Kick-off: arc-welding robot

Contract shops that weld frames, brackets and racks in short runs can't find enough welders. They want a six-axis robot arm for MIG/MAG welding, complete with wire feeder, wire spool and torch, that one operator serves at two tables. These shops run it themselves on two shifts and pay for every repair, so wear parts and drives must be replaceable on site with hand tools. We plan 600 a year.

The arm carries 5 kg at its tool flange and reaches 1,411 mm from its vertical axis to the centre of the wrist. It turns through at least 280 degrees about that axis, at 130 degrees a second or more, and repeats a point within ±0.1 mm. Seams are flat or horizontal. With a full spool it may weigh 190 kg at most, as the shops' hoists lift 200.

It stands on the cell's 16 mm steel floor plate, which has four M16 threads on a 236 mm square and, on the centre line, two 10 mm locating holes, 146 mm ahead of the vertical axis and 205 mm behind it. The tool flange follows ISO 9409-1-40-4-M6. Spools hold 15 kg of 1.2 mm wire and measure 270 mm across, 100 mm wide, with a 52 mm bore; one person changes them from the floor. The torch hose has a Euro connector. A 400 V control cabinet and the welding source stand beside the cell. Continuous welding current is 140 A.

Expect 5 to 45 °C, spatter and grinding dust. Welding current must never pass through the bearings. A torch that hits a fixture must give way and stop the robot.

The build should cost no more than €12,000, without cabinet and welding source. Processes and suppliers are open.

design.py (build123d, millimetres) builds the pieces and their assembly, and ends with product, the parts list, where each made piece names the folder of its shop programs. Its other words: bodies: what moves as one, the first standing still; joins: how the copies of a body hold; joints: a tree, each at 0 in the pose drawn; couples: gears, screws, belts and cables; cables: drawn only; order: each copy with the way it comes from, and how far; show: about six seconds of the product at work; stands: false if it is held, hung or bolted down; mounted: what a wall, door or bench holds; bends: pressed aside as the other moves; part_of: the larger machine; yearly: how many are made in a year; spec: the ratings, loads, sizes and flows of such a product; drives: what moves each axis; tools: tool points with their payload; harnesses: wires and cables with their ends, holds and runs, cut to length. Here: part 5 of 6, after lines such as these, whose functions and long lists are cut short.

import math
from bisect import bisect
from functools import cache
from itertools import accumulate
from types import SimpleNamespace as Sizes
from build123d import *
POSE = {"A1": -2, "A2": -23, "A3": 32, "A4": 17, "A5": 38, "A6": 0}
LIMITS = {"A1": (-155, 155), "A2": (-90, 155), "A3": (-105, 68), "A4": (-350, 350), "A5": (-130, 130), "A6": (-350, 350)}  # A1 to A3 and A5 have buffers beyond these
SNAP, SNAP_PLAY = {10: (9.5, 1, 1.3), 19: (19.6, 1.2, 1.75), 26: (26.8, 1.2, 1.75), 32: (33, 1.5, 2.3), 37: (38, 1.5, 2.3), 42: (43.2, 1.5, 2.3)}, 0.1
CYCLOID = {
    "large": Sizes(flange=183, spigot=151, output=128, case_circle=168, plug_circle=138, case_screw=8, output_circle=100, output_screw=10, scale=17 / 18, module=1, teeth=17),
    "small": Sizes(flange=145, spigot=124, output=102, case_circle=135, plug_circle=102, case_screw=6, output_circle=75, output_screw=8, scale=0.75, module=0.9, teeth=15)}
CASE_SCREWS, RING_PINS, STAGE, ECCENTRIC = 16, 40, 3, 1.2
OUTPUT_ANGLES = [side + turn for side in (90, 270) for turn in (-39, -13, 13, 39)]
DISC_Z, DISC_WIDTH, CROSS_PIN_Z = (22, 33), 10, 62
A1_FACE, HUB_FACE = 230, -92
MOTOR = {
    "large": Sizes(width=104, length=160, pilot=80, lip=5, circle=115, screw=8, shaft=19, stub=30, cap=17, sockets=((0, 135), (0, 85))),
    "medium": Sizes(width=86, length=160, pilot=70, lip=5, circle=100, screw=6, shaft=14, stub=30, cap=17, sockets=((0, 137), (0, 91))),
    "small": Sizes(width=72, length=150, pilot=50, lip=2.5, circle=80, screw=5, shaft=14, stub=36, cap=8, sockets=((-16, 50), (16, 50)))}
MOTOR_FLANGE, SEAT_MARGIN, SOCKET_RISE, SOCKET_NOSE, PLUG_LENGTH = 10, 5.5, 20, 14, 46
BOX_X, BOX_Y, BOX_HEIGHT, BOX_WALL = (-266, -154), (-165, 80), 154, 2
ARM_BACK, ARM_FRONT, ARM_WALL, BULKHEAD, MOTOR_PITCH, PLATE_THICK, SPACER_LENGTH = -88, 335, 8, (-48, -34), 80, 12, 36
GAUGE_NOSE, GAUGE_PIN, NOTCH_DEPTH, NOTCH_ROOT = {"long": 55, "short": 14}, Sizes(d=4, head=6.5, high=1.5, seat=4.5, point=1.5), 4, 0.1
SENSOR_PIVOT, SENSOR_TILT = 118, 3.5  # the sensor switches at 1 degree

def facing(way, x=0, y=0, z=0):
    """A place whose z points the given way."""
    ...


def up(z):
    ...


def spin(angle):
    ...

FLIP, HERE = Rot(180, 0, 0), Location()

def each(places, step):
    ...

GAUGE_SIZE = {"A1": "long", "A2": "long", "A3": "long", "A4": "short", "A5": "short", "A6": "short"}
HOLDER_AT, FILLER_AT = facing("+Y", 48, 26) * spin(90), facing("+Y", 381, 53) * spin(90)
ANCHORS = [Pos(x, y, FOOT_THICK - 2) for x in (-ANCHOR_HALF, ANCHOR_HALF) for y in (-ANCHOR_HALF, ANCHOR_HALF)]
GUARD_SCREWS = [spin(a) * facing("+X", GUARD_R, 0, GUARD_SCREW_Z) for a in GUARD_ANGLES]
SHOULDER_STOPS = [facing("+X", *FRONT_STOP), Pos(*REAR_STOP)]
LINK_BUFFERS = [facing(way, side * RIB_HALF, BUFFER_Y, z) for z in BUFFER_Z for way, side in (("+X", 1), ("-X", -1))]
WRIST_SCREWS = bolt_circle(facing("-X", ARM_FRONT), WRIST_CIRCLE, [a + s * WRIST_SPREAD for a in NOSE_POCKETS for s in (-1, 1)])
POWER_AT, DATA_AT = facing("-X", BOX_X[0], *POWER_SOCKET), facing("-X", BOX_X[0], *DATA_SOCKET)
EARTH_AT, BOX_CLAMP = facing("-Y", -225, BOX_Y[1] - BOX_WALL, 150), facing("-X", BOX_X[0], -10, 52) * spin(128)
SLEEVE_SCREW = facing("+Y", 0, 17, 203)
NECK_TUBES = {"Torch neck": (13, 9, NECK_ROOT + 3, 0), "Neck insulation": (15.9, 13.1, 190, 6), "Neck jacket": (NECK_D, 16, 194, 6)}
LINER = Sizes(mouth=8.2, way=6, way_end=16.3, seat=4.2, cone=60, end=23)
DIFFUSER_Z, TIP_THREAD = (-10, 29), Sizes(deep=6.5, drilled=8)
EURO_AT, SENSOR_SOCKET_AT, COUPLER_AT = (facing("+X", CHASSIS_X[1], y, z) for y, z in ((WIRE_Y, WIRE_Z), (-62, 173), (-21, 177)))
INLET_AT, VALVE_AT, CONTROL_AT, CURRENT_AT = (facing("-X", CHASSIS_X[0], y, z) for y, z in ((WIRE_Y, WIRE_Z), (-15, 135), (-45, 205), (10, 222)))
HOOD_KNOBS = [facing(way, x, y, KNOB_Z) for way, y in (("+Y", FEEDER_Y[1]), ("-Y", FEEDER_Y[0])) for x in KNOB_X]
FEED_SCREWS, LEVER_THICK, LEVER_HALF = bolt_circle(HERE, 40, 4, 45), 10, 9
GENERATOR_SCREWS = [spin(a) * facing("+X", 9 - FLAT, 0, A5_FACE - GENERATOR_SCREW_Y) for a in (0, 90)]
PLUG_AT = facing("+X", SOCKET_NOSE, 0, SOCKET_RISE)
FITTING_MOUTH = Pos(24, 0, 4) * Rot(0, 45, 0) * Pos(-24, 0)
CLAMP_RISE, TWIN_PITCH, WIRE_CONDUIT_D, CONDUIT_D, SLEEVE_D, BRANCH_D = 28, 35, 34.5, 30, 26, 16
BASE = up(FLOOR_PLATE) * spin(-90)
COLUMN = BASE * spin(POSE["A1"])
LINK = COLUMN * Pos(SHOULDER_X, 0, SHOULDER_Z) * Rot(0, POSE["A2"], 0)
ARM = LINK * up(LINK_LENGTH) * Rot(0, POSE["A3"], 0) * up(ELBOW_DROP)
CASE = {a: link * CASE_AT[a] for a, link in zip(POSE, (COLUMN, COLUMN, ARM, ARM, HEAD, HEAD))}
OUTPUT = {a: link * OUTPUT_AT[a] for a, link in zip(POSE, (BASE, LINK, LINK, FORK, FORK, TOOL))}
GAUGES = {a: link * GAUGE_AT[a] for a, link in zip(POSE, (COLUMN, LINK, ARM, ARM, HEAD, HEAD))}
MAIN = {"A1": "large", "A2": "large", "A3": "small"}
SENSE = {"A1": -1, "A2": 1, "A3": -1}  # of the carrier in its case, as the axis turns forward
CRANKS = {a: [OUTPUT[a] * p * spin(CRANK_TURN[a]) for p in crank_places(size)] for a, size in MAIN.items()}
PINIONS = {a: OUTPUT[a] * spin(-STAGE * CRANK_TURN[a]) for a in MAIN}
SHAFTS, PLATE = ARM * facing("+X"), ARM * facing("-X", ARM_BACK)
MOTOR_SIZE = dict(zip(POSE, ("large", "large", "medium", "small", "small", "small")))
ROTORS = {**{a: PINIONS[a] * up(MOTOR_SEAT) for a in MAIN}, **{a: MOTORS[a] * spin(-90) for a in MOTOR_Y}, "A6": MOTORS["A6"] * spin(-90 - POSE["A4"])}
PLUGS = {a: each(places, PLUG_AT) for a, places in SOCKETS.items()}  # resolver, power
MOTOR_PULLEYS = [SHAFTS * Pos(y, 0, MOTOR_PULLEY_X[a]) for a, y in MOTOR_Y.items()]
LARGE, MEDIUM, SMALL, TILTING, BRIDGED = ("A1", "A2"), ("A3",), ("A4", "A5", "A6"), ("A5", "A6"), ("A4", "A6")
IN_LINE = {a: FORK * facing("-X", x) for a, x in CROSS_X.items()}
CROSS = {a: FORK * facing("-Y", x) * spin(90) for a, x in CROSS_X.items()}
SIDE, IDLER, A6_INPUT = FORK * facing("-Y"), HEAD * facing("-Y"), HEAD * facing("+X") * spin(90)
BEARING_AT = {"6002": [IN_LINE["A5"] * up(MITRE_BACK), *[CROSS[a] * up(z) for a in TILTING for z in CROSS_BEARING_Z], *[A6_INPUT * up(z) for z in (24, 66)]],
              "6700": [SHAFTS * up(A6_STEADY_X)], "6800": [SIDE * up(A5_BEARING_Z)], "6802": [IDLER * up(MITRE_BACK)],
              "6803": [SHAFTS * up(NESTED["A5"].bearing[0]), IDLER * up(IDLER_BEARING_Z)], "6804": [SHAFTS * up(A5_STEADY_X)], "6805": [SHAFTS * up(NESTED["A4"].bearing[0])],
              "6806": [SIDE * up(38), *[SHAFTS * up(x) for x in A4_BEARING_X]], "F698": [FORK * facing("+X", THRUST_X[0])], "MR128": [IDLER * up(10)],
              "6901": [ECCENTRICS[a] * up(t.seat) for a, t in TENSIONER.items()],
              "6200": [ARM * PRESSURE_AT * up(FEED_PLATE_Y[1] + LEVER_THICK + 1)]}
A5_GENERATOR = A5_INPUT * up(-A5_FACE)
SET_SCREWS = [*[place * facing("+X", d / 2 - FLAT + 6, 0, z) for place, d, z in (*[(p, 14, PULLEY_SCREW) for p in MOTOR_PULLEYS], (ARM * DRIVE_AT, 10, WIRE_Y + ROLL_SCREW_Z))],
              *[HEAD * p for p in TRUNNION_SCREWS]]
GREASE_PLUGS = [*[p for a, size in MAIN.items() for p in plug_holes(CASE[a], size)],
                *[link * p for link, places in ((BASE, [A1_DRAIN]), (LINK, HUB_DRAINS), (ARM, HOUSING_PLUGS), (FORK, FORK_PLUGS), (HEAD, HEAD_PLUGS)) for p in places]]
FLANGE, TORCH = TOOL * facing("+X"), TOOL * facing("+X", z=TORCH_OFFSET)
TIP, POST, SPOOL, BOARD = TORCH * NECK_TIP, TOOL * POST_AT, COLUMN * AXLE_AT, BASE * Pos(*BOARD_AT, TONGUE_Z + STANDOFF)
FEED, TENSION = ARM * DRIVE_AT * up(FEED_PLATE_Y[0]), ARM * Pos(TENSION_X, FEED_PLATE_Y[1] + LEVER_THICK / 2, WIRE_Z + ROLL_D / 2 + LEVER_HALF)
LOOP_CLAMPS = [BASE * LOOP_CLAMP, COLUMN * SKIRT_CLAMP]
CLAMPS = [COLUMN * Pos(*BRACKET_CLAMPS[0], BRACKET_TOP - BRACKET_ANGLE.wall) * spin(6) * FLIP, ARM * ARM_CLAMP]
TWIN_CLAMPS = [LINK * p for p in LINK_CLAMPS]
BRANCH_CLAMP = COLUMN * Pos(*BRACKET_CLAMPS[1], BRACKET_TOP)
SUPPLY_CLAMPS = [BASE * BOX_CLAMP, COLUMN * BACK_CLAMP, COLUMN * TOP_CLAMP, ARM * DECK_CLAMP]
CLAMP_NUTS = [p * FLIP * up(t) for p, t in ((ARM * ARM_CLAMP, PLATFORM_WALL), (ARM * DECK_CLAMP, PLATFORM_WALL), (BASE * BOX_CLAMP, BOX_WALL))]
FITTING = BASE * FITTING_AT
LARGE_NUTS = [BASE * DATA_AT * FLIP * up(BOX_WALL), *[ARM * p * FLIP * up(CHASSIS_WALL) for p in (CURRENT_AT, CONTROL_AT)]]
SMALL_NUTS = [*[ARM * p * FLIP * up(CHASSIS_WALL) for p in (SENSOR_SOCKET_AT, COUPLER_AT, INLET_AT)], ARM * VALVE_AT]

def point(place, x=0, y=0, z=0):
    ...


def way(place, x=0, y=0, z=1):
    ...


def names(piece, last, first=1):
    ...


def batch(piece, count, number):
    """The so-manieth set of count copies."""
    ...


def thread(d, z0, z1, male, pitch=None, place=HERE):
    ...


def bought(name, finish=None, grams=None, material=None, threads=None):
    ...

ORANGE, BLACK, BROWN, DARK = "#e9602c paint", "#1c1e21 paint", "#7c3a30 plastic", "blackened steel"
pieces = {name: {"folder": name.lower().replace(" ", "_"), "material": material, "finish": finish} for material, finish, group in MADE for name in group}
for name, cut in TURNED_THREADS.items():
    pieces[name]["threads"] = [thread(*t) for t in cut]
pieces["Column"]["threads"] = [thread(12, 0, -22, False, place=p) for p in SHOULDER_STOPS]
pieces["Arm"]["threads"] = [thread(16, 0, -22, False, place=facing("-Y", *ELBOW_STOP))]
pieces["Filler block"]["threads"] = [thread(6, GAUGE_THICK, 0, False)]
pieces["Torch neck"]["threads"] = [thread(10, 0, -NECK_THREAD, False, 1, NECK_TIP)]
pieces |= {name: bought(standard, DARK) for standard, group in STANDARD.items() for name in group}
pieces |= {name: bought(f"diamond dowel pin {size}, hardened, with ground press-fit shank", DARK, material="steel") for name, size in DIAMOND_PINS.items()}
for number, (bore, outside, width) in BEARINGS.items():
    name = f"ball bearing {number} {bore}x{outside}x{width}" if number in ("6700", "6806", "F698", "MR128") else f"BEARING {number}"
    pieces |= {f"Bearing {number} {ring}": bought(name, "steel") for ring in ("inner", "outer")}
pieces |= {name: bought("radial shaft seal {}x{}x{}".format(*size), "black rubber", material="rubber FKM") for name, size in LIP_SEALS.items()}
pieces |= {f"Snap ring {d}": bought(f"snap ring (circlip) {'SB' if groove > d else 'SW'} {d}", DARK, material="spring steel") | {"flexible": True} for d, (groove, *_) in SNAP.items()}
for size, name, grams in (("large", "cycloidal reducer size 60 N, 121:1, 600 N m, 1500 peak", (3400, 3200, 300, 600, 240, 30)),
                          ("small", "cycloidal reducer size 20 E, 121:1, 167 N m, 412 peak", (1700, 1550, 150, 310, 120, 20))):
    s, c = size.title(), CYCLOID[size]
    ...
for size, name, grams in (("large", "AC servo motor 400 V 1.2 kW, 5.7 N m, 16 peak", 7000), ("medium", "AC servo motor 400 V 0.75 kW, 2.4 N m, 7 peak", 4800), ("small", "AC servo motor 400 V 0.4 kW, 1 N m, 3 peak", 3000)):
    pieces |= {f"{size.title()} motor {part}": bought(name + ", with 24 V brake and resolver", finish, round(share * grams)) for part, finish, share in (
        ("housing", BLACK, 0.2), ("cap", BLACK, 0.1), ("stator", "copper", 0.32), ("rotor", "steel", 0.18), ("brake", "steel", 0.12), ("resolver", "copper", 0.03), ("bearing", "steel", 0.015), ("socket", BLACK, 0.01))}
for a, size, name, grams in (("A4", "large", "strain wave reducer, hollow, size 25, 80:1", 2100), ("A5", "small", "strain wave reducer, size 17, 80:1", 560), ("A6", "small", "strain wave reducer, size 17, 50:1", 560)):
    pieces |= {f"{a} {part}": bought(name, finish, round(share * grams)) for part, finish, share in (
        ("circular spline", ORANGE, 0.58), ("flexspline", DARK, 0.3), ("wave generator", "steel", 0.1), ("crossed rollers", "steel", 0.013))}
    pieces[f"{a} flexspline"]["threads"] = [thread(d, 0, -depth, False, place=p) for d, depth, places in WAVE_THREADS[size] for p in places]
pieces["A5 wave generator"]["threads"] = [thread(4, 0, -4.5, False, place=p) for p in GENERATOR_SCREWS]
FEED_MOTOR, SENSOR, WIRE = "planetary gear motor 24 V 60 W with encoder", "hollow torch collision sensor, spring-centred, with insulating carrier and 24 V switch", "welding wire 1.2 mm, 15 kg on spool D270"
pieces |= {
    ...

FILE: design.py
    "Gland nut": bought("lock nut M32x1.5", "nickel", 18, threads=[thread(32, 0, 6, False, 1.5)]),
    "Current plug": bought("welding current plug 35-50, twist-locked", "black rubber", 110, threads=[thread(18, 8, 22, True, 1.5)]),
    "Branch clamp": bought("hinged cable clamp 16 with M8 stud", "black plastic", 22, threads=[thread(8, 0, -11, True)]),
    "Power socket": bought("heavy-duty panel socket 16 B, 40 poles and earth, 500 V 10 A", "grey paint", 260),
    "Data socket": bought("M23 panel socket, 6 poles", "nickel", 55, threads=[thread(25, 0, -14, True, 1.5)]),

    "Motor plug": bought("M17 screened plug, 9 poles, 630 V 14 A", "nickel", 40, threads=[thread(17, 0, 8, False, 1)]),
    "Large cross pin": bought("coiled spring pin 5x28, ISO 8748", DARK, 3),
    "Small cross pin": bought("coiled spring pin 5x20, ISO 8748", DARK, 2),
    "Steady bush": bought("sintered bronze bush 10x12x12", "bronze", 3),
    "Mitre gear": bought("hardened mitre gear, module 1.25, 22 teeth, D-bore 8", "steel", 26),
    "Hollow mitre gear": bought("hardened mitre gear, module 1.25, 22 teeth, D-bore 15", "steel", 17),
    "Arm belt": bought("toothed belt HTD 280-5M-9", "black rubber", 10, "rubber CR"),
    "A5 belt": bought("toothed belt HTD 380-5M, cut 7.5 wide", "black rubber", 11, "rubber CR"),
    "A6 belt": bought("toothed belt HTD 305-5M, cut 7.5 wide", "black rubber", 9, "rubber CR"),
    "Collision sensor": bought(SENSOR, "aluminium", 260, threads=[thread(36, 44, 50, True, 1.5)]),
    "Sensor carrier": bought(SENSOR, "black plastic", 70),
    "Sensor bellows": bought(SENSOR, "black rubber", 25),
    "Hose end": bought("torch hose 350 A, keyed torch end with brass stem 22", "black plastic", 90, "brass"),
    "Torch plug": bought("Euro plug of the torch hose", "#30353d plastic", 260, threads=[thread(33, 6, 18, False, 2)]),
    "Euro socket": bought("Euro torch socket with guide tube", "black plastic", 210, threads=[thread(33, 6, 18, True, 2)]),
    "Contact tip": bought("contact tip M6x28 for 1.2 mm wire", "copper", 10, threads=[thread(6, DIFFUSER_Z[1], LINER.end, True)]),
    "Feeder insulator": bought("insulating standoff 22x16, M6", "black plastic", 16, threads=[thread(6, 0, -8, True), thread(6, 16, 6, False)]),
    "Clinch nut": bought("self-clinching nut M5", "steel", 2, threads=[thread(5, -0.1, -6, False)]),
    "Small clinch nut": bought("self-clinching nut M4", "steel", 1, threads=[thread(4, -0.1, -6, False)]),
    "Hood knob": bought("wing knob M5x8", "black plastic", 8, threads=[thread(5, 0, -8, True)]),
    "Feed motor": bought(FEED_MOTOR, "steel", 900, threads=[thread(4, 0, -10, False, place=p) for p in FEED_SCREWS]),
    "Feed motor shaft": bought(FEED_MOTOR, "steel", 35),
    "Shoulder screw": bought("low-head shoulder screw 10x10, M8", DARK, 16, threads=[thread(8, 0, -9, True)]),
    "Roll shim": bought("DIN 988 shim washer 10x16x1", "steel", 1),
    "Gas valve": bought("solenoid gas valve 24 V 5 W", "black plastic", 170, threads=[thread(16, 0, 14, True, 1.5)]),
    "Gas coupler": bought("bulkhead quick coupler M16", "brass", 50, threads=[thread(16, 0, -12, True, 1.5)]),
    "Current socket": bought("insulated welding current socket 35-50", "black plastic", 90, threads=[thread(25, 0, -14, True, 1.5), thread(18, 8, 22, False, 1.5)]),
    "Signal socket": bought("M12 panel socket, 4 poles, 4 A, mounting thread M16", "nickel", 20, threads=[thread(16, 0, -12, True, 1.5)]),
    "Control socket": bought("M23 panel socket, 12 poles, 7.5 A", "nickel", 55, threads=[thread(25, 0, -14, True, 1.5)]),
    "Conduit gland": bought("conduit gland M32", "black plastic", 30, threads=[thread(32, 0, -13, True, 1.5)]),
    "Large lock nut": bought("lock nut M25x1.5", "nickel", 10, threads=[thread(25, 0, 5, False, 1.5)]),
    "Small lock nut": bought("lock nut M16x1.5", "nickel", 6, threads=[thread(16, 0, 5, False, 1.5)]),
    "Spool": bought(WIRE, "#2c2e32 plastic", 700),
    "Wire coil": bought(WIRE, "steel", 15000)}
for size in MOTOR:
    pieces[f"{size.title()} motor socket"]["threads"] = [thread(17, 0, 8, True, 1, PLUG_AT)]

# What moves as one, and how
NUMBER = dict(zip(POSE, (1, 2, 1, 1, 2, 3)))  # of each axis's motor and reducer among those of their size
ROTOR = {a: f"{size.title()} motor rotor-{NUMBER[a]}" for a, size in MOTOR_SIZE.items()}


def motor_parts(a):
    motor = f"{MOTOR_SIZE[a].title()} motor"
    return [c for part, count in (("stator", 1), ("housing", 1), ("cap", 1), ("brake", 1), ("resolver", 1), ("bearing", 2), ("socket", 2)) for c in batch(f"{motor} {part}", count, NUMBER[a])]


def main_parts(a, *parts):
    counts = {"main bearing": 2, "crank": 2, "cycloid disc": 2, "case screw": CASE_SCREWS, "carrier screw": len(OUTPUT_ANGLES)}
    return [c for part in parts for c in batch(f"{MAIN[a].title()} {part}", counts.get(part, 1), NUMBER[a])]


def wave_parts(a):
    return [f"{a} {part}-1" for part in ("circular spline", "crossed rollers", "flexspline", "wave generator")]


def gauge_parts(a):
    k, kind = int(a[1]), "Long gauge" if GAUGE_SIZE[a] == "long" else "Gauge"
    return [f"{kind} cartridge-{(k - 1) % 3 + 1}", f"Gauge spring-{k}", f"{kind} pin-{(k - 1) % 3 + 1}", f"Gauge bush-{k}"]


def rings(number, ring, *which):
    return [f"Bearing {number} {ring}-{k}" for k in which or [1]]


def ones(*group):
    return [f"{piece}-1" for piece in group]


def pin_pair(kind):
    return ones(f"{kind} dowel", f"{kind} diamond pin")


CASE_PARTS = ("pin ring", "main bearing", "lip seal", "O-ring")
bodies = {
    "base": ["Base-1"],
    "column": [*ones("Column", "Eye shim", "Eye bolt", "Cable bracket", "Bracket foot", "Striker", "Branch clamp", "Spool stand", "Shelf strip", "Spool axle", "Axle nut", "Keyed washer", "Drag spring", "Spring cup", "Brake nut"),
               *[c for a in LARGE for c in motor_parts(a) + main_parts(a, *CASE_PARTS, "case screw", "pilot seal")], *gauge_parts("A1"),
               *names("Bracket screw", 2), *pin_pair("Bracket"), *names("Stop pin", 2), "Loop clamp-2", "Loop guide-1", *names("Loop guide screw", 3), "Conduit clamp-1", *names("Conduit clamp", 5, 4),
               *names("Grease plug", 4), *names("Motor plug", 4), *names("Large motor screw", 8),
               *names("Stand screw", 4), *names("Strip screw", 2), *names("Drag washer", 2), *names("Conduit gland", 2), *names("Gland nut", 2)],
    "link arm": [*ones("Link arm", "Shoulder cover", "Elbow cover", "Pressure ring"), *names("Carrier dowel", 4, 3), *names("Hub cover screw", 8), *names("Buffer", 6, 3), *names("Twin clamp", 2), *names("Grease plug", 9, 8),
                 *gauge_parts("A2"), *[c for a in ("A2", "A3") for c in main_parts(a, "carrier", "carrier screw")]],
    "arm": [*ones("Arm", "Elbow stop", "Motor plate", "Motor spacer", "Belt hatch", "Wrist housing", "Shaft seal", "Filler block", "Filler cap", "Gauge bridge", "Bridge screw", "Platform",
                  "Feeder chassis", "Feeder hood", "Feed plate", "Feed motor", "Pressure lever", "Roll shim", "Tension post", "Post clip", "Pressure spring",
                  "Tension screw", "Tension sleeve", "Tension knob", "Guide post", "Guide tube", "Euro socket", "Torch plug", "Inlet guide", "Gas valve", "Gas coupler", "Current socket", "Current plug"),
            *[c for a in MEDIUM + SMALL for c in motor_parts(a)], *main_parts("A3", *CASE_PARTS, "case screw", "pilot seal"), *gauge_parts("A3"), *gauge_parts("A4"), *wave_parts("A4")[:2],
            "Conduit clamp-2", "Conduit clamp-6", *names("Clamp nut", 2), "Conduit gland-3", "Gland nut-3", *names("Large lock nut", 3, 2), *rings("6200", "inner"), *names("Tension washer", 2),
            *names("Grease plug", 6, 5), *names("Grease plug", 11, 10), *names("Motor plug", 12, 5), *names("Medium motor screw", 4), *names("Small motor screw", 8), *names("Motor washer", 8),
            *names("Spacer screw", 4), *names("Plate screw", 6), *pin_pair("Plate"), *names("Hatch screw", 3), *names("Filler screw", 2),
            *names("Arm belt", 2), *names("Wrist screw", 8), *names("A4 unit screw", 20), *names("Platform screw", 4), *names("Feeder insulator", 6),
            *names("Chassis screw", 6), *names("Clinch nut", 4), *names("Hood knob", 4), *names("Feed motor screw", 4), *names("Shoulder screw", 2),
            *names("Socket screw", 8, 5), *names("Small clinch nut", 14, 10), *names("Insulator nut", 4), *ones("Access plug", "Front screw", "Signal socket", "Control socket"), *names("Small lock nut", 4),
            *ones("Motor insulator", "Upright screw", "Wrist dowel", "Snap ring 37", "Snap ring 42"), *names("Rim screw", 4), *rings("6805", "outer"), *rings("6806", "outer", 2, 3)],
    "fork": [*ones("Fork", "A4 flexspline", "A5 flexspline", "A5 pilot", "A5 buffer", "Bearing keeper", "Belt cover", "Bearing cap", "Cap seal", "Hub seal", "Fork seal", "Snap ring 32"),
             *[f"{a} {part}-1" for a in TILTING for part in ("belt", "eccentric", "roller screw")], *names("Fork screw", 5), *names("Fork dowel", 2), *names("Prong screw", 8),
             *names("Keeper screw", 2), *names("Cover screw", 6), *names("Buffer screw", 2), *names("Grease plug", 13, 12), *names("Cross shaft seal", 2),
             *rings("6002", "outer", 1, 2, 3, 4, 5), *rings("F698", "outer"), *rings("6804", "outer"), *rings("6806", "outer"), *rings("6901", "inner", 1, 2)],
    "head": [*ones("Head", "Trunnion", "Trunnion ring", "Trunnion seal", "Idler seal", "Gauge holder"), *wave_parts("A5")[:2], *wave_parts("A6")[:2], *names("Head unit screw", 24), *gauge_parts("A5"), *gauge_parts("A6"),
             "Gauge bridge-2", "Bridge screw-2", *names("Gauge screw", 2), *pin_pair("Gauge"), *names("Grease plug", 15, 14), *names("Set screw", 5, 4),
             *rings("6002", "outer", 6, 7), *rings("6802", "outer"), *rings("6803", "outer", 2), *rings("6806", "inner")],
    "flange": [*ones("Tool flange", "A6 flexspline", "Flange insulator", "Torch bracket", "Torch insulator", "Torch holder", "Collision sensor", "Sensor bellows", "Sensor ring", "Sensor dowel"),
               *names("Flange dowel", 2), *names("Hub dowel", 2), *names("Post dowel", 4), *names("Flange screw", 6), *names("Tool screw", 4), *names("Insulator screw", 2), *names("Holder screw", 2)],
    "torch": [*ones("Sensor carrier", "Torch body", "Neck dowel", "Body nut", "Body spring", "Body washer", "Hose nut", "Hose ring", "Hose end", "Union nut", "Neck collar", "Neck sleeve", "Sleeve screw", *NECK_TUBES,
                    "Gas diffuser", "Contact tip", "Nozzle bush", "Gas nozzle"), *names("Torch seal", 2)]}

AXES = {"A1": COLUMN * up(A1_FACE), "A2": OUTPUT["A2"], "A3": OUTPUT["A3"], "A4": CASE["A4"] * FLIP, "A5": CASE["A5"] * FLIP, "A6": CASE["A6"] * FLIP}
chain = list(bodies)
joints = [{"name": a, "type": "hinge", "on": on, "moves": moves, "at": point(AXES[a]), "axis": way(AXES[a]), "range": [limit - POSE[a] for limit in LIMITS[a]]}
          for a, on, moves in zip(POSE, chain, chain[1:])]
joints.append({"name": "torch yield", "type": "ball", "on": "flange", "moves": "torch", "at": point(TORCH, z=SENSOR_PIVOT), "axis": way(TORCH),
               "range": {"tilt": [-SENSOR_TILT, SENSOR_TILT], "lean": [-SENSOR_TILT, SENSOR_TILT], "turn": [-1, 1]}, "holds_by": ones("Collision sensor", "Sensor carrier")})
couples = []


def runner(name, on, place, parts, drive=None, between=None, **how):
    """A body that turns freely about the z of its place, and what it follows."""
    bodies[name] = parts
    joints.append({"name": name, "type": "hinge", "on": on, "moves": name, "at": point(place), "axis": way(place)})
    if drive:
        couples.append({"follows": name, "drive": drive, "between": between, **how})


for a, on_case, on_carrier in (("A1", "column", "base"), ("A2", "column", "link arm"), ("A3", "arm", "link arm")):
    cranks, discs, (ring, pinion, pin) = main_parts(a, "crank"), main_parts(a, "cycloid disc"), main_parts(a, "pin ring", "pinion", "cross pin")
    runner(f"{a} crank 1", on_carrier, CRANKS[a][0] * up(16), cranks[:1], a, [discs[0], ring] if SENSE[a] < 0 else [cranks[0], discs[0]], ratio=-RING_PINS * SENSE[a], unit=True)
    runner(f"{a} crank 2", on_carrier, CRANKS[a][1] * up(16), cranks[1:], f"{a} crank 1", [cranks[1], discs[0]], ratio=1, unit=True)
    for k, side in enumerate((1, -1)):
        throw = CRANKS[a][0] * Pos(side * ECCENTRIC * CYCLOID[MAIN[a]].scale, 0, DISC_Z[k] + DISC_WIDTH / 2)
        runner(f"{a} disc {k + 1}", f"{a} crank 1", throw, [discs[k]], a, [discs[k], ring], ratio=RING_PINS * SENSE[a], unit=True)
    runner(f"{a} rotor", on_case, ROTORS[a], [ROTOR[a], pinion, pin], f"{a} crank 1", [pinion, cranks[0]], ratio=-STAGE - 1 / RING_PINS, planet=True)

# The A5 and A6 motors sit in the arm, so their rotors must also turn with A4, and the A6 rotor with A5; the controller adds these turns.
runner("A4 tube", "arm", SHAFTS * up(BULKHEAD[0]), [*ones("A4 tube", "A4 pulley", "Snap ring 26", "A4 input shaft", "Ring nut", "A4 wave generator"),
                                                    *rings("6805", "inner"), *rings("6803", "outer"), *rings("6806", "inner", 2, 3)], "A4", ones("A4 wave generator", "A4 flexspline"), ratio=-80, unit=True)
runner("A4 rotor", "arm", MOTOR_PULLEYS[0], [ROTOR["A4"], "Motor pulley-1", "Set screw-1"], "A4 tube", ["Motor pulley-1", "A4 pulley-1"], belt="Arm belt-1")
runner("A5 input", "fork", SIDE, [*ones("A5 input shaft", "A5 wave generator", "Snap ring 10"), *names("Generator set screw", 2), "Wrist pulley-3", *rings("6800", "inner"), *rings("MR128", "inner")],
       "A5", ones("A5 wave generator", "A5 circular spline"), ratio=-81, unit=True)
runner("A5 cross", "fork", CROSS["A5"] * up(35), ["A5 cross shaft-1", "Mitre gear-2", "Wrist pulley-1", *rings("6002", "inner", 2, 3)], "A5 input", ["Wrist pulley-1", "Wrist pulley-3"], belt="A5 belt-1")
runner("A5 tube", "fork", IN_LINE["A5"] * up(26), [*ones("A5 tube", "A5 pulley", "A5 gear shaft", "Hollow mitre gear", "Inner seal"), *names("Steady bush", 2),
                                                   *rings("6002", "inner"), *rings("6803", "inner"), *rings("6804", "inner"), *rings("6700", "outer")],
       "A5 cross", ["Hollow mitre gear-1", "Mitre gear-2"], ratio=-1)
runner("A5 rotor", "arm", MOTOR_PULLEYS[1] * FLIP, [ROTOR["A5"], "Motor pulley-2", "Set screw-2"], "A5 tube", ["Motor pulley-2", "A5 pulley-1"], belt="Arm belt-2")
runner("A6 input", "head", A6_INPUT * up(50), [*ones("A6 input shaft", "A6 wave generator", "Generator screw"), "Mitre gear-4", *rings("6002", "inner", 6, 7)], "A6", ones("A6 wave generator", "A6 flexspline"), ratio=-50, unit=True)
runner("A6 idler", "head", IDLER * up(33), ["Idler tube-1", "Hollow mitre gear-2", "Inner seal-2", "Snap ring 19-1", *rings("6802", "inner"), *rings("6803", "inner", 2), *rings("6800", "outer"), *rings("MR128", "outer")],
       "A6 input", ["Hollow mitre gear-2", "Mitre gear-4"], ratio=-1)
runner("A6 cross", "fork", CROSS["A6"] * up(35), ["A6 cross shaft-1", "Mitre gear-3", "Wrist pulley-2", *rings("6002", "inner", 4, 5)], "A6 idler", ["Wrist pulley-2", "Idler tube-1"], belt="A6 belt-1")
runner("A6 rotor", "fork", IN_LINE["A6"] * up(-20), [ROTOR["A6"], *ones("A6 shaft", "Coupling", "A6 gear shaft", "Mitre gear", "Gear spacer", "End washer", "End screw"), *rings("6700", "inner"), *rings("F698", "inner")],
       "A6 cross", ["Mitre gear-1", "Mitre gear-3"], ratio=-1)
for k, a in enumerate(TILTING, 1):
    roller = rings("6901", "outer", k)
    runner(f"{a} tension roller", "fork", BEARING_AT["6901"][k - 1] * up(3), roller, f"{a} cross", [*roller, f"Wrist pulley-{k}"], belt=f"{a} belt-1", crossed=True)  # on the belt's back
runner("wire feed", "arm", FEED, [*ones("Feed motor shaft", "Roll hub", "Roll sleeve", "Feed roll"), "Set screw-3"])
runner("pressure roll", "arm", BEARING_AT["6200"][0], rings("6200", "outer"), "wire feed", [*rings("6200", "outer"), "Feed roll-1"], friction=True)  # it rides on the wire, 0.3 off the feed roll
runner("spool", "column", SPOOL * up(30), ones("Spool hub", "Drive pin", "Spool", "Wire coil", "Hub nut"))
joints[-1]["holds_by"] = ["Drag washer-2", "Spool hub-1"]

# For each ball bearing, the shaft and the housing that it is pressed into; a ring without one floats, or is clamped
SEATS = {"6002": [("A5 gear shaft",), *[(f"{a} cross shaft", "Fork") for a in TILTING for _ in range(2)], *[("A6 input shaft", "Head")] * 2],
         "6700": [("A6 gear shaft",)], "6800": [("A5 input shaft", "Idler tube")], "6802": [("Idler tube", "Trunnion")], "6803": [("A5 tube", "A4 pulley"), ("Idler tube",)],
         "6804": [("A5 gear shaft",)], "6805": [("A4 tube", "Arm")], "6806": [("Trunnion", "Fork"), *[("A4 input shaft", "Wrist housing")] * 2],
         "6901": [("A5 eccentric",), ("A6 eccentric",)], "MR128": [(None, "Idler tube")]}
SLIDING_RINGS = rings("6806", "outer")
SEAL_SEATS = {"Shaft seal": ["Wrist housing"], "Hub seal": ["A4 flexspline"], "Fork seal": ["Fork"], "Cross shaft seal": ["Fork"] * 2, "Idler seal": ["Trunnion"], "Inner seal": ["A5 gear shaft", "Idler tube"]}
# Dowels: how many, and the piece that they are pressed into
DOWELS = {"Locating pin": (2, "Base"), "Bracket dowel": (1, "Column"), "Plate dowel": (1, "Arm"), "Fork dowel": (2, "Fork"), "A5 pilot": (1, "Fork"), "Gauge dowel": (1, "Head"),
          "Hub dowel": (2, "Tool flange"), "Flange dowel": (1, "Tool flange"), "Post dowel": (4, "Torch insulator"), "Sensor dowel": (1, "Torch holder"), "Neck dowel": (1, "Torch body"),
          "Drive pin": (1, "Spool hub"), "Wrist dowel": (1, "Arm"), "Bracket diamond pin": (1, "Column"), "Plate diamond pin": (1, "Arm"), "Gauge diamond pin": (1, "Head")}
GAUGE_SEATS = dict(zip(POSE, (*ones("Column", "Link arm", "Arm", "Gauge bridge", "Gauge holder"), "Gauge bridge-2")))
# Not listed: every screw and set screw goes in with medium thread locker, and the carriers' faces, the wrist's flanges,
# the motor plate, the filler block and the covers are bedded in liquid flange sealant, all round each screw
joins = [
    # the trunnion's bearing slides into the far prong, and is bonded there with a retaining compound that can be undone
    *[[name := f"Bearing {number} {ring}-{k + 1}", f"{seat}-1", "glue" if seat in ("A5 tube", "A6 shaft") or name in SLIDING_RINGS else "press"]
      for number, seats in SEATS.items() for k, pair in enumerate(seats) for ring, seat in zip(("inner", "outer"), pair) if seat],
    *[[f"{seal}-{k}", f"{seat}-1", "press"] for seal, seats in SEAL_SEATS.items() for k, seat in enumerate(seats, 1)],
    *[[f"Snap ring {d}-1", f"{seat}-1", "snap"] for d, seat in zip(SNAP, ("A5 input shaft", "Idler tube", "A4 pulley", "Fork", "Arm", "Wrist housing"))], ["Hose ring-1", "Hose end-1", "snap"],
    # flats carry the torque of the mitre gears, pulleys and feed roll, and shoulders their thrust; the same compound takes up their play
    *[[*pair, "glue"] for pair in (
        ("Hollow mitre gear-1", "A5 gear shaft-1"), ("Hollow mitre gear-2", "Idler tube-1"), ("Feed roll-1", "Roll sleeve-1"), ("Roll sleeve-1", "Roll hub-1"), ("Mitre gear-2", "A5 cross shaft-1"),
        ("Mitre gear-3", "A6 cross shaft-1"), ("Mitre gear-4", "A6 input shaft-1"), ("A4 pulley-1", "A4 tube-1"), ("A5 pulley-1", "A5 tube-1"),
        ("Wrist pulley-1", "A5 cross shaft-1"), ("Wrist pulley-2", "A6 cross shaft-1"), ("Wrist pulley-3", "A5 input shaft-1"))],
    *[[bush, "A5 tube-1", "press"] for bush in names("Steady bush", 2)], ["Neck sleeve-1", "Neck collar-1", "glue"], ["Guide tube-1", "Guide post-1", "glue"],
    ["Coupling-1", "A6 shaft-1", "clamp"], ["Coupling-1", ROTOR["A6"], "clamp"],
    ["Guide post-1", "Feed plate-1", "press"],
    # pins and bushes are drawn at their nominal size
    *[[dowel, f"{seat}-1", "press"] for piece, (count, seat) in DOWELS.items() for dowel in names(piece, count)], ["Flange dowel-2", "Torch bracket-1", "press"],
    *[[*main_parts(a, "cross pin"), ROTOR[a], "press"] for a in MAIN], *[[dowel, *main_parts(a, "carrier"), "press"] for a in LARGE for dowel in batch("Carrier dowel", 2, NUMBER[a])],
    *[[gauge_parts(a)[0], other, "press"] for a, seat in GAUGE_SEATS.items() for other in (seat, gauge_parts(a)[3])],
    # these are clinched: the sheet flows into their shanks
    *[[part, "Junction box-1", "press"] for part in (*names("Board standoff", 4), *names("Small clinch nut", 4), "Small clinch nut-9")],
    *[[nut, "Box back-1", "press"] for nut in names("Small clinch nut", 8, 5)],
    *[[nut, "Feeder chassis-1", "press"] for nut in names("Clinch nut", 4) + names("Small clinch nut", 14, 10)],
    ["Nozzle bush-1", "Gas nozzle-1", "crimp"],  # the rolled groove is left off
    ["Neck collar-1", "Torch neck-1", "solder"],  # silver solder
    ["Lid gasket-1", "Box lid-1", "glue"], ["Pedestal liner-1", "Base-1", "glue"], ["Guard liner-1", "Guard-1", "glue"],
    ["Stop block-1", "Guard-1", "weld"], ["Striker-1", "Cable bracket-1", "weld"], ["Bracket foot-1", "Cable bracket-1", "weld"],
    ["Box front-1", "Junction box-1", "weld"], ["Box back-1", "Junction box-1", "weld"]]


# Order of assembly
def put(parts, place=None, travel=60):
    """One step; the parts come down the z of the place, or up it if the travel is negative."""
    step = {"put": [parts] if isinstance(parts, str) else parts}
    return step if place is None else {**step, "from": way(place, z=math.copysign(1, travel)), "travel": abs(travel)}


def put_by(part, frame, *moves):
    """A step with several straight moves, from the part's place outward."""
    return {"put": [part], "path": [[math.hypot(*move) * v for v in way(frame, *move)] for move in moves]}


def aside(name, steps, place, travel):
    """A group that is built on the bench and then put in."""
    return [{"group": name, "steps": steps}, put("@" + name, place, travel)]


def bearing(number, k=1):
    return rings(number, "inner", k) + rings(number, "outer", k)


def fit_reducer(a):
    return [put(main_parts(a, *CASE_PARTS, "carrier", "crank", "cycloid disc"), CASE[a], -120), put(main_parts(a, "case screw"), CASE[a], -100),
            put(batch("Grease plug", 2, int(a[1])), CASE[a], 30), *[put(batch("Carrier dowel", 2, NUMBER[a]), CASE[a], -30)] * (a in LARGE)]


def fit_motor(a):
    steps = [put(motor_parts(a) + [ROTOR[a]]), put(main_parts(a, "pinion"), PINIONS[a], -40), put(main_parts(a, "cross pin"), PINIONS[a] * facing("+Y"), 40),
             put(main_parts(a, "pilot seal"), PINIONS[a], -90)]
    return [*aside(f"{a} motor", steps, CASE[a], 250), put(batch(f"{MOTOR_SIZE[a].title()} motor screw", 4, NUMBER[a]), CASE[a], 200)]


def fit_side_motor(a):
    """Its belt is held open, and then tried for tension, through the window above it."""
    k = NUMBER[a]
    steps = [put(motor_parts(a) + [ROTOR[a]]), put(f"Motor pulley-{k}", SHAFTS), put(f"Set screw-{k}", SET_SCREWS[k - 1], 20)]
    return [*aside(f"{a} motor", steps, PLATE, 80), *[put(batch(piece, 4, k), PLATE, 180) for piece in ("Motor washer", "Small motor screw")]]


def fit_gauge(a):
    cartridge, *inside = gauge_parts(a)
    return aside(f"{a} gauge", [put(cartridge), *[put(part, GAUGES[a], 70) for part in inside]], GAUGES[a], GAUGE_NOSE[GAUGE_SIZE[a]] + 5)


def fit_bridge(a):
    k = BRIDGED.index(a) + 1
    return [*aside(f"{a} bridge", [put(f"Gauge bridge-{k}"), *fit_gauge(a)], GAUGES[a], 30), put(f"Bridge screw-{k}", GAUGES[a], 30)]


def fit_plugs(first, last):
    return singly("Grease plug", GREASE_PLUGS[first - 1:last], first, 20)


def fit_cross_shaft(a):
    k = TILTING.index(a) + 1
    steps = [put(f"{a} cross shaft-1"), put(bearing("6002", 2 * k), SIDE, -30), put(f"Mitre gear-{k + 1}", SIDE, -20)]
    return [*aside(f"{a} cross shaft", steps, SIDE, 90), put(f"Cross shaft seal-{k}", SIDE), put(bearing("6002", 2 * k + 1), SIDE)]


def fit_tensioner(a):
    steps = [put(f"{a} eccentric-1"), put(bearing("6901", TILTING.index(a) + 1), SIDE, 20)]
    return [*aside(f"{a} tensioner", steps, SIDE, 40), put(f"{a} roller screw-1", SIDE)]


def singly(piece, places, first=1, travel=30):
    return [put(f"{piece}-{k}", p, travel) for k, p in enumerate(places, first)]


ACROSS, FRONT, REAR = ARM * facing("+Y"), SHAFTS, PLATE
wrist_order = [  # on the bench
    put("Wrist housing-1"), put("Shaft seal-1", FRONT, 80), *fit_plugs(10, 11), *[put(parts, ARM * FILLER_AT, 25) for parts in ("Filler block-1", names("Filler screw", 2), "Filler cap-1")],
    *aside("A4 input", [put("A4 input shaft-1"), put(bearing("6806", 2), REAR, 30), put(bearing("6806", 3), FRONT, 70)], FRONT, 90), put("Snap ring 42-1", FRONT),
    put(wave_parts("A4"), FRONT), put(names("A4 unit screw", 20), FRONT), put("Ring nut-1", FRONT), put("Hub seal-1", FRONT),
    *aside("fork", [
        put("Fork-1"), put(names("Fork dowel", 2), REAR, 20), *fit_plugs(12, 13),
        *aside("gear shafts", [put("A5 gear shaft-1"), put("Inner seal-1", REAR), put(bearing("6002"), FRONT, 30), put("Hollow mitre gear-1", FRONT, 30),
                               *aside("A6 gear shaft", [put("A6 gear shaft-1"), put(bearing("6700"), FRONT, 130)], REAR, 170), put("Mitre gear-1", FRONT), put("Gear spacer-1", FRONT)], REAR, 130),
        put("Snap ring 32-1", REAR, 80), put("Fork seal-1", REAR), put(bearing("6804"), REAR), put(bearing("F698"), FRONT, 20), put("End washer-1", FRONT, 20), put("End screw-1", FRONT, 20),
        *aside("bearing cap", [put("Bearing cap-1"), put("Cap seal-1", REAR, 10)], FRONT, 20), put("A5 buffer-1", FRONT, 20), put(names("Buffer screw", 2), FRONT, 30)], FRONT, 70),
    put(names("Fork screw", 5), FRONT, 130), *fit_bridge("A4"), *fit_cross_shaft("A5"), *fit_cross_shaft("A6"), put("Bearing keeper-1", SIDE), put(names("Keeper screw", 2), SIDE),
    *aside("head", [
        put("Head-1"),
        *aside("A6 input shaft", [put("A6 input shaft-1"), put(bearing("6002", 6), A6_INPUT, -30), put(bearing("6002", 7), A6_INPUT, 40), put("Mitre gear-4", A6_INPUT, -20)], A6_INPUT, 90),
        put(wave_parts("A6"), A6_INPUT), put(batch("Head unit screw", 12, 2), A6_INPUT), put("Generator screw-1", A6_INPUT),
        *aside("A5 unit", [put(wave_parts("A5")), put("Generator set screw-2", A5_GENERATOR * GENERATOR_SCREWS[1], 45)], SIDE, -40),
        put(batch("Head unit screw", 12, 1), SIDE, -40), put(pin_pair("Gauge"), SIDE, -20), *fit_plugs(14, 14)], FRONT, 100),
    put("A5 pilot-1", SIDE, 110),  # pilot and trunnion centre the head before its screws go in
    *aside("trunnion", [put("Trunnion-1"), put(bearing("6806"), SIDE, -30), put("Trunnion ring-1", SIDE, -30), put("Trunnion seal-1", SIDE, -30),
                        put(bearing("6802"), SIDE, -20), put("Idler seal-1", SIDE),
                        *aside("idler", [put("Idler tube-1"), put(bearing("6803", 2), SIDE, -40), put(bearing("MR128"), SIDE, -20), put("Inner seal-2", SIDE)], SIDE, 60),
                        put("Hollow mitre gear-2", SIDE, -20)], SIDE, 70),
    *singly("Set screw", SET_SCREWS[3:], 4, 20), put(names("Prong screw", 8), SIDE, -40),
    *aside("A5 holder", [put("Gauge holder-1"), *fit_gauge("A5")], SIDE, -40), put(names("Gauge screw", 2), SIDE, -40),
    put("A6 belt-1", SIDE), put("Wrist pulley-2", SIDE), *fit_tensioner("A6"),
    *aside("A5 input", [put("A5 input shaft-1"), put(bearing("6800"), SIDE, -90), put("Snap ring 10-1", SIDE, -90)], SIDE, 110), put("Snap ring 19-1", SIDE),
    put("Generator set screw-1", A5_GENERATOR * GENERATOR_SCREWS[0], 45), *fit_plugs(15, 15),  # a quarter turn of the shaft brings the second set screw under the drain
    put("Wrist pulley-3", SIDE), put("A5 belt-1", SIDE), put("Wrist pulley-1", SIDE), *fit_tensioner("A5"), put("Belt cover-1", SIDE), put(names("Cover screw", 6), SIDE)]
order = [
    put("Base-1"), put(names("Locating pin", 2), BASE, -20), put("Pedestal liner-1", BASE, 220), *fit_plugs(7, 7), *singly("Loop clamp", LOOP_CLAMPS[:1]),  # on an open stand, as the A1 carrier is screwed from below
    *aside("guard", [put("Guard-1"), put("Stop block-1", BASE * facing("+X")), put("Guard liner-1", BASE, 180), *singly("Buffer", [BASE * facing("+Y"), BASE * facing("-Y")])], BASE, 250),
    *singly("Guard screw", [BASE * p for p in GUARD_SCREWS[:9]]),
    *aside("junction box", [
        put("Junction box-1"), put(names("Small clinch nut", 4), BASE, -12), put("Small clinch nut-9", BASE * EARTH_AT, -12),
        *aside("box back", [put("Box back-1"), put(names("Small clinch nut", 8, 5), BASE * POWER_AT, -12)], BASE * POWER_AT, 60),
        put("Box front-1", BASE * facing("+X")), put(names("Board standoff", 4), BASE, -20),
        put_by("Resolver board-1", BASE, (0, 0, 20), (0, 40, 0), (0, 0, 150)), put(names("Board screw", 4), BASE, 20),
        put(ones("Power socket", "Data socket"), BASE * POWER_AT), put(names("Socket screw", 4), BASE * POWER_AT), put("Conduit clamp-3", SUPPLY_CLAMPS[0]), put("Clamp nut-3", CLAMP_NUTS[2], 12),
        put("Conduit fitting-1", FITTING, 20), put("Fitting nut-1", FITTING, -20), put("Large lock nut-1", LARGE_NUTS[0], 20)], BASE, 220),
    put(names("Box screw", 4), BASE, 30),
    *aside("column", [put("Column-1"), *fit_reducer("A1"), put("Loop guide-1", BASE, -30), put(names("Loop guide screw", 3), BASE, -30), *singly("Loop clamp", LOOP_CLAMPS[1:], 2)], BASE, 150),
    put(main_parts("A1", "carrier screw"), BASE, -260), *fit_gauge("A1"),
    *fit_reducer("A2"), *fit_motor("A1"), *fit_motor("A2"), put("Eye shim-1", BASE), put("Eye bolt-1", BASE), *singly("Stop pin", [COLUMN * p for p in SHOULDER_STOPS]),
    put(pin_pair("Bracket"), COLUMN * facing("-X"), 30),
    *aside("cable bracket", [put("Cable bracket-1"), put(ones("Bracket foot", "Striker"), BASE, -30), *singly("Conduit clamp", CLAMPS[:1]), put("Branch clamp-1", BASE),
                             *singly("Conduit clamp", SUPPLY_CLAMPS[1:3], 4)], COLUMN * facing("-X"), 60),
    put(names("Bracket screw", 2), COLUMN * facing("-X"), 32),
    put("Link arm-1", CASE["A2"], -80), put("Pressure ring-1", CASE["A2"], -80), put(main_parts("A2", "carrier screw"), CASE["A2"], -110), *fit_gauge("A2"), *fit_plugs(8, 9),
    *singly("Buffer", [LINK * p for p in LINK_BUFFERS], 3), put(names("Twin clamp", 2), CASE["A2"], -30),
    *aside("arm", [put("Arm-1"), *fit_reducer("A3"), put("Elbow stop-1", ACROSS, -40), *fit_gauge("A3")], ACROSS, 120),
    put(main_parts("A3", "carrier screw"), ACROSS, -120), *fit_motor("A3"),
    put(ones("Shoulder cover", "Elbow cover"), ACROSS, -30), put(names("Hub cover screw", 8), ACROSS, -30),

    put("A4 tube-1", FRONT, 420), put(bearing("6805"), REAR), put("Snap ring 37-1", REAR), put(pin_pair("Plate"), REAR, 20),
    *aside("A5 tube", [put("A5 tube-1"), put("Steady bush-1", REAR, 80), put("Steady bush-2", FRONT, 80), put("A4 pulley-1", REAR), put(bearing("6803"), REAR), put("Snap ring 26-1", REAR)], REAR, 510),
    put("Arm belt-1", REAR), put("A5 pulley-1", REAR), put("Arm belt-2", REAR), put("Motor plate-1", REAR), put(names("Plate screw", 6), REAR),
    *fit_side_motor("A4"), *fit_side_motor("A5"), put("Motor spacer-1", REAR, 200),
    *aside("A6 motor", [put(motor_parts("A6") + [ROTOR["A6"]]), put("Coupling-1", FRONT), put("A6 shaft-1", FRONT)], REAR, 700),
    put(names("Spacer screw", 4), REAR, 220), put("Access plug-1", ARM, -20), put("Belt hatch-1", ARM, 20), put(names("Hatch screw", 3), ARM, 20),

    put("Wrist dowel-1", FRONT, 20), *aside("wrist", wrist_order, FRONT, 110),  # with the brakes off, so that the splines find each other
    *[put_by(f"Wrist screw-{k}", ARM * p, (0, 0, 28), (30, 0, 0)) for k, p in enumerate(WRIST_SCREWS, 1)],
    *aside("flange", [put("Tool flange-1"), put(names("Hub dowel", 2), FLANGE, -20), put("Flange dowel-1", FLANGE)], FLANGE, 60), put(names("Flange screw", 6), FLANGE), *fit_bridge("A6"),

    put("Flange insulator-1", FLANGE), *aside("torch bracket", [put("Torch bracket-1"), put("Flange dowel-2", FLANGE, -20)], FLANGE, 60), put(names("Tool screw", 4), FLANGE, 90),
    *aside("torch", [
        put("Torch holder-1"), *aside("post", [put("Torch insulator-1"), put(names("Post dowel", 2), POST, -20), put(names("Post dowel", 4, 3), POST, 20)], POST, -30),
        put(names("Holder screw", 2), POST, -60), put("Sensor dowel-1", TORCH, 20), put(ones("Collision sensor", "Sensor carrier", "Sensor bellows"), TORCH, 90), put("Sensor ring-1", TORCH, -20),
        *aside("torch body", [put("Torch body-1"), put("Neck dowel-1", TORCH, 40)], TORCH, 140), *[put(part, TORCH, -30) for part in ones("Body washer", "Body spring", "Body nut")],
        put("Torch seal-2", TORCH, 20), *aside("hose end", [put("Hose end-1"), *[put(part, TORCH, 30) for part in ones("Hose nut", "Hose ring", "Torch seal")]], TORCH, -30)], POST, 40),
    put(names("Insulator screw", 2), POST, -50),
    *aside("neck", [
        put("Torch neck-1"), put("Neck collar-1", TORCH, -40), *[{"put": [part], "along": "Torch neck-1"} for part in ones("Union nut", "Neck insulation")],
        {"put": ["Neck jacket-1"], "along": "Neck insulation-1"}, {"put": ["Neck sleeve-1"], "along": "Neck jacket-1"}, put("Sleeve screw-1", TORCH * SLEEVE_SCREW, 20),
        put("Gas diffuser-1", TIP), put("Contact tip-1", TIP), *aside("nozzle", [put("Gas nozzle-1"), put("Nozzle bush-1", TIP, -20)], TIP, 60)], TORCH, 30),

    *aside("platform", [put("Platform-1"), *singly("Conduit clamp", CLAMPS[1:], 2), put("Conduit gland-3", REAR), put("Gland nut-3", FRONT), put("Upright screw-1", FRONT),
                        put("Clamp nut-1", ARM, 20), put("Conduit clamp-6", ARM), put("Clamp nut-2", ARM, -20), put(names("Feeder insulator", 4), ARM), put(names("Insulator nut", 4), ARM, -20)], ARM, 80),
    put(names("Platform screw", 4), ARM),
    *aside("feeder", [
        put("Feeder chassis-1"), put(batch("Clinch nut", 2, 1), ACROSS, -20), put(batch("Clinch nut", 2, 2), ACROSS, 20), put(names("Small clinch nut", 14, 10), REAR, 20),
        *aside("feed unit", [
            put("Feed plate-1"), put("Guide post-1", ACROSS), put(names("Feeder insulator", 6, 5), ARM, -20),
            *aside("feed motor", [put(ones("Feed motor", "Feed motor shaft")), put("Motor insulator-1", ACROSS), put(names("Feed motor screw", 4), ACROSS)], ACROSS, -50),
            put(names("Rim screw", 4), ACROSS, -30), *aside("feed roll", [put("Roll hub-1"), put("Roll sleeve-1", ACROSS), put("Feed roll-1", ACROSS)], ACROSS, 60), put("Set screw-3", FRONT, 15),
            *[put(part, ACROSS) for part in (*ones("Tension post", "Pressure lever", "Shoulder screw", "Roll shim"), bearing("6200"), "Shoulder screw-2")], put("Post clip-1", REAR, 10),
            *[put(part, ARM, 80) for part in (*ones("Tension screw", "Tension sleeve", "Tension washer", "Pressure spring"), "Tension washer-2", "Tension knob-1")]], ARM, 170),
        put(names("Chassis screw", 6, 5), ARM, -20), put(ones("Euro socket", "Gas coupler", "Signal socket"), FRONT, 120), put(names("Socket screw", 8, 5) + ["Front screw-1"], FRONT),
        put("Small lock nut-3", FRONT, 20), put("Guide tube-1", REAR, 200),
        put(ones("Inlet guide", "Current socket", "Control socket"), REAR), put_by("Gas valve-1", ARM, (30, 0, 0), (0, 0, 170)),
        *singly("Small lock nut", SMALL_NUTS[:2], travel=20), put("Small lock nut-4", REAR, 20), put(names("Large lock nut", 3, 2), FRONT, 20)], ARM, 60),
    put(names("Chassis screw", 4), ARM, 180), put("Feeder hood-1", ARM, 170), *singly("Hood knob", [ARM * p for p in HOOD_KNOBS]), put("Torch plug-1", FRONT),

    *aside("spool stand", [put("Spool stand-1"), put(names("Conduit gland", 2), BASE), put(names("Gland nut", 2), BASE, -20), put("Spool axle-1", SPOOL), put("Axle nut-1", SPOOL, -20),
                           put("Shelf strip-1", BASE), put(names("Strip screw", 2), BASE)], SPOOL, 80),
    put(names("Stand screw", 4), SPOOL), put("Drag washer-1", SPOOL, 130), *aside("spool hub", [put("Spool hub-1"), put("Drive pin-1", SPOOL, 20)], SPOOL, 130),
    *[put(part, SPOOL, 130) for part in ("Drag washer-2", *ones("Keyed washer", "Drag spring", "Spring cup", "Brake nut"), ones("Spool", "Wire coil"), "Hub nut-1")],
    *singly("Motor plug", PLUGS["A1"], travel=12), put_by("Motor plug-4", PLUGS["A2"][1], (0, 0, 25), (75, 0, 27)),
    *singly("Motor plug", PLUGS["A2"][:1], 3, 12), *singly("Motor plug", [p for a in MEDIUM + SMALL for p in PLUGS[a]], 5, 12),
    put_by("Earth screw-1", BASE, (0, -40, 0), (0, 0, 60)), *aside("lid", [put("Box lid-1"), put("Lid gasket-1", BASE, -20)], BASE * facing("-X"), 130), put(names("Lid screw", 4), BASE, 30),
    put_by("Guard door-1", BASE, (-3, 2, 0), (0, 0, 0.5), (0, 110, 0)), *singly("Guard screw", [BASE * p for p in GUARD_SCREWS[9:]], 10), put("Current plug-1", REAR, 20),
    *[put_by(f"Anchor {part}-{k}", BASE, (0, 0, 45), (0, 2 * p.position.Y, 0)) for part in ("washer", "bolt") for k, p in enumerate(ANCHORS, 1)]]


# ---------------------------------------------------------------- wiring

# Supply rails, all from the cabinet or the welding source, whose two-channel stop cuts the drives and the brakes' 24 V:
#   six servo drives, 400 V, 3 A (A1, A2), 2 A (A3), 1 A (A4 to A6), three times that at the peak: power socket, robot harness, each motor's power plug
#   six brake outputs, 24 V 0.8 A: the same way
#   24 V 0.2 A and RS-485: data socket, data lead, resolver board; from there one screened cable to each motor's resolver plug
#   feeder driver 24 V 2.5 A, encoder 5 V, gas valve 24 V 0.2 A, stop input of the collision sensor: supply pack, control socket, feeder harness; on to the torch in its hose
#   welding current, 160 A without end: supply pack, current socket, current lead, Euro socket, torch hose
RESOLVER_HEADERS = dict(zip(POSE, [(x, y) for y in (-49, -39, -29) for x in (-20, 9)]))  # on the board
DATA_HEADER, DATA_NETS = (34, -36), ["+24V", "GND", "RS485_A", "RS485_B"]
MOTOR_CABLE = {"large": (0.5, 7.2, 3), "medium": (0.34, 6.5, 2), "small": (0.34, 6.5, 1)}  # mm2, diameter, A


def resolver_nets(a):
    """Four twisted pairs, the last for the winding's thermistor, and the screen's drain."""
    return ["EXC_P", "EXC_N", f"SINP_{a}", f"SINN_{a}", f"COSP_{a}", f"COSN_{a}", f"TEMP_{a}", "GND", "SCREEN"]


def led(frame, *spots):
    return [point(frame, *spot) for spot in spots]


def end(on, by, place, z=0, **more):
    """A wire's end, which it leaves along the z of the place."""
    return {"on": on, "by": by, "at": point(place, z=z), "out": way(place), "row": way(place, 1, 0, 0), **more}


def cups(on, place, depth, count, per_row, pitch):
    back, rows = place * FLIP * up(depth), math.ceil(count / per_row)
    pins = {str(k + 1): point(back, pitch * (k % per_row - (per_row - 1) / 2), pitch * (k // per_row - (rows - 1) / 2)) for k in range(count)}
    return end(on, "solder", back, pins=pins)


def clamped(by, place):
    return {"by": by, "at": point(place, z=CLAMP_RISE), "along": way(place, 0, 1, 0)}


def clamps(holds, by, places):
    return {name: clamped(copy, place) for name, copy, place in zip(holds, by, places)}


def breakout(frame, at, along):
    return {"at": point(frame, *at), "along": way(frame, *along)}


def motor_cable(a):
    """Sheathed and screened; the screen ends on the plug's shell and, with the earth core, in the power socket."""
    (size, d, amps), first = MOTOR_CABLE[MOTOR_SIZE[a]], 6 * (int(a[1]) - 1)
    cores = [*[(f"{phase}_{a}", colour, amps) for phase, colour in zip("UVW", ("brown", "black", "grey"))], ("PE", "green-yellow", 0), (f"BRAKE_{a}", "red", 0.8), ("BRAKE_0V", "blue", 0.8)]
    return {"kind": f"6x{size} screened robot cable 600 V, for a bend radius of 6 diameters", "d": d, "from": "supply", "to": f"{a} power",
            "cores": [[net, str(first + pin), str(pin), colour, load] for pin, (net, colour, load) in enumerate(cores, 1)]}


def resolver_cable(a):
    colours = ("white", "brown", "green", "yellow", "grey", "pink", "blue", "red", "black")
    return {"kind": "9x0.14 screened robot cable, twisted pairs and drain", "d": 5.4, "from": f"{a} header", "to": f"{a} resolver",
            "cores": [[net, str(pin), str(pin), colour, 0.03] for pin, (net, colour) in enumerate(zip(resolver_nets(a), colours), 1)]}


def to_motor(start, a, frame, resolver, power):
    """The runs from a breakout to a motor's two plugs, each given as its length and the points it is led through."""
    return [[start, resolver[0], *led(frame, *resolver[1:]), f"{a} resolver"], [start, power[0], *led(frame, *power[1:]), f"{a} power"]]


A1_LOOP = [point(BASE * spin(angle), r, 0, z) for angle, r, z in ((75, 108, 36), (35, 112, 32), (0, 114, 38), (-26, 114, 66), (-35, 114, 112), (-26, 114, 158), (0, 114, 186), (40, 110, 190), (85, 100, 184))]
robot_harness = {
    "name": "Robot", "after": "Motor plug-12",
    "ends": {"supply": cups("Power socket-1", BASE * POWER_AT, 14, 37, 10, 5.3),
             "earth": {"on": "Earth screw-1", "by": "ring M4", "at": point(BASE * EARTH_AT), "out": way(BASE, 0, 0, -1), "row": way(BASE * EARTH_AT)},
             **{f"{a} header": {"board": "Resolver board-1", "ref": f"J{a[1]}", "keyed": "numbered sleeves"} for a in POSE},
             **{f"{a} {kind}": end(socket, "M17 9", place, PLUG_LENGTH, drawn=plug, fitted_in_place=True, keyed="coded inserts, cut lengths")
                for a in POSE for kind, socket, plug, place in zip(("resolver", "power"), motor_parts(a)[-2:], batch("Motor plug", 2, int(a[1])), PLUGS[a])}},
    "holds": {**clamps(("foot", "skirt"), names("Loop clamp", 2), LOOP_CLAMPS), **clamps(("bracket", "platform"), names("Conduit clamp", 2), CLAMPS),
              **clamps(("link low", "link high"), names("Twin clamp", 2), TWIN_CLAMPS),
              "branch": clamped("Branch clamp-1", BRANCH_CLAMP),
              "fitting": {"by": "Conduit fitting-1", "at": point(FITTING * FITTING_MOUTH, z=10), "along": way(FITTING * FITTING_MOUTH)},
              "signals": breakout(BASE, (-214, -48, 92), (0, 1, -0.1)), "box": breakout(FITTING, (0, 0, -12), (0, 0, 1)),
              "column": breakout(COLUMN, (-112, 100, 332), (1, 0.2, 0)), "arm": breakout(ARM, (-328, 0, -6), (0, 0, -1))},
    "runs": [*[[f"{a} header", length, "signals"] for a, length in zip(POSE, (120, 120, 105, 105, 95, 95))], ["signals", 97, "box"], ["supply", 112, "box"], ["supply", 85, "earth"], ["box", 44, "fitting"],
             {"via": ["fitting", 120, "foot"], "cover": "sleeve"},
             ["foot", 715, *A1_LOOP, "skirt"],  # no sleeve: each cable rolls by itself, in a U as high as the drum
             {"via": ["skirt", 212, *led(COLUMN, (-88, 63, 192), (-109, 35, 228), (-145, 8, 258)), "bracket"], "cover": "sleeve"},
             {"via": ["bracket", 697, *led(COLUMN, (-131, -130, 268), (-50, -195, 270), (70, -228, 325), (105, -228, 440)), "link low", 181, "link high",
                      680, *led(LINK, (-55, -228, 560), (-120, -235, 760), (-170, -180, 900)), "platform"], "cover": "conduit 23"},
             {"via": ["bracket", 235, *led(COLUMN, (-150, -106, 318)), "branch", 120, *led(COLUMN, (-152, 70, 346)), "column"], "cover": "sleeve"},
             *to_motor("column", "A1", COLUMN, (170, (-72, 112, 380), (-72, 100, 432)), (103, (-76, 94, 364))),
             *to_motor("column", "A2", COLUMN, (245, (0, 118, 326)), (245, (0, 104, 326))),
             {"via": ["platform", 91, "arm"], "cover": "sleeve"},
             *to_motor("arm", "A3", ARM, (400, (-290, 40, -100), (-160, 115, -175)), (380, (-290, 25, -100), (-160, 75, -175))),
             *[run for a, *lengths in (("A4", [175], [155]), ("A5", [155], [175]), ("A6", [105], [105])) for run in to_motor("arm", a, ARM, *lengths)]],
    "wires": [["PE", "supply.37", "earth.1", "2.5 mm2 flex green-yellow", 0]],
    "cables": [cable(a) for a in POSE for cable in (motor_cable, resolver_cable)]}

data_lead = {
    "name": "Data", "after": "Large lock nut-1",
    "ends": {"socket": cups("Data socket-1", BASE * DATA_AT, 14, 4, 2, 5), "header": {"board": "Resolver board-1", "ref": "J7"}},
    "runs": [{"via": ["socket", 160, "header"], "cover": "twisted"}],
    "wires": [[net, f"socket.{pin}", f"header.{pin}", f"0.25 mm2 flex {colour}", 0.2] for pin, (net, colour) in enumerate(zip(DATA_NETS, ("red", "blue", "white", "green")), 1)]}

FEEDER_WIRES = [("FEED_P", "motor.1", "0.5 mm2 red", 2.5), ("FEED_N", "motor.2", "0.5 mm2 black", 2.5), ("+5V", "encoder.1", "0.14 mm2 brown", 0.03), ("0V", "encoder.2", "0.14 mm2 white", 0.03),
                ("ENC_A", "encoder.3", "0.14 mm2 green", 0.01), ("ENC_B", "encoder.4", "0.14 mm2 yellow", 0.01), ("GAS_P", "valve.1", "0.25 mm2 orange", 0.2),
                ("GAS_N", "valve.2", "0.25 mm2 blue", 0.2), ("STOP_1", "front.1", "0.25 mm2 grey", 0.02), ("STOP_2", "front.2", "0.25 mm2 pink", 0.02)]
STOP_CORES = [["STOP_1", "1", "1", "brown", 0.02], ["STOP_2", "2", "2", "blue", 0.02]]
EURO, VALVE = ARM * EURO_AT, ARM * VALVE_AT


def single(name, start, stop, run, after, **cable):
    """A harness of one cable or hose."""
    return {"name": name, "after": after, "ends": {"a": start, "b": stop}, "runs": [["a", *run, "b"]], "cables": [{"from": "a", "to": "b", **cable}]}


# Current, gas and control come from the welding source in one conduit. It loops from the junction box to the column, and follows the robot's harness up the link arm
SUPPLY_LOOP = led(BASE, (-335, -135, 115), (-440, -300, 130), (-420, -440, 200), (-310, -360, 300), (-245, -160, 300))
supply_pack = {
    "name": "Supply pack", "after": "Current plug-1",
    "ends": {"source": {"by": "open", "at": point(BASE, BOX_X[0] - CLAMP_RISE, BOX_Y[1], 16), "out": way(BASE, 0, -1, 0)},
             "current": end("Current plug-1", "screw", ARM * CURRENT_AT, 70), "gas": end("Gas valve-1", "fitting", VALVE, 14), "control": end("Control socket-1", "M23 12", ARM * CONTROL_AT, 22, fitted_in_place=True)},
    "holds": {**clamps(("foot", "back", "top", "platform"), names("Conduit clamp", 6, 3), SUPPLY_CLAMPS),
              **clamps(("link low", "link high"), names("Twin clamp", 2), each(TWIN_CLAMPS, Pos(-TWIN_PITCH, 0)))},
    "runs": [{"via": ["source", 100, "foot", 1330, *SUPPLY_LOOP, "back", 300, *led(COLUMN, (-226, 65, 232), (-210, 112, 292), (-193, 60, 352)), "top",
                      790, *led(COLUMN, (-190, -160, 375), (-130, -300, 360), (0, -285, 330), (55, -238, 440)), "link low", 181, "link high",
                      720, *led(LINK, (-85, -240, 560), (-110, -270, 780), (-135, -200, 945)), "platform"], "cover": "conduit 23"},
             ["platform", 225, *led(ARM, (-290, 0, 135), (-265, 18, 200)), "current"], ["platform", 210, *led(ARM, (-260, 0, 118)), "gas"], ["platform", 375, *led(ARM, (-298, 15, 108), (-325, 52, 165), (-308, -15, 212)), "control"]],
    "wires": [["WELD", "source.11", "current.1", "50 mm2 silicone black", 160]],
    "cables": [{"kind": "black PU hose 6x4", "d": 6, "from": "source", "to": "gas"},
               {"kind": "10x0.5 screened robot cable", "d": 8.8, "from": "source", "to": "control",
                "cores": [[net, str(pin), str(pin), wire.split()[-1], amps] for pin, (net, _, wire, amps) in enumerate(FEEDER_WIRES, 1)]}]}
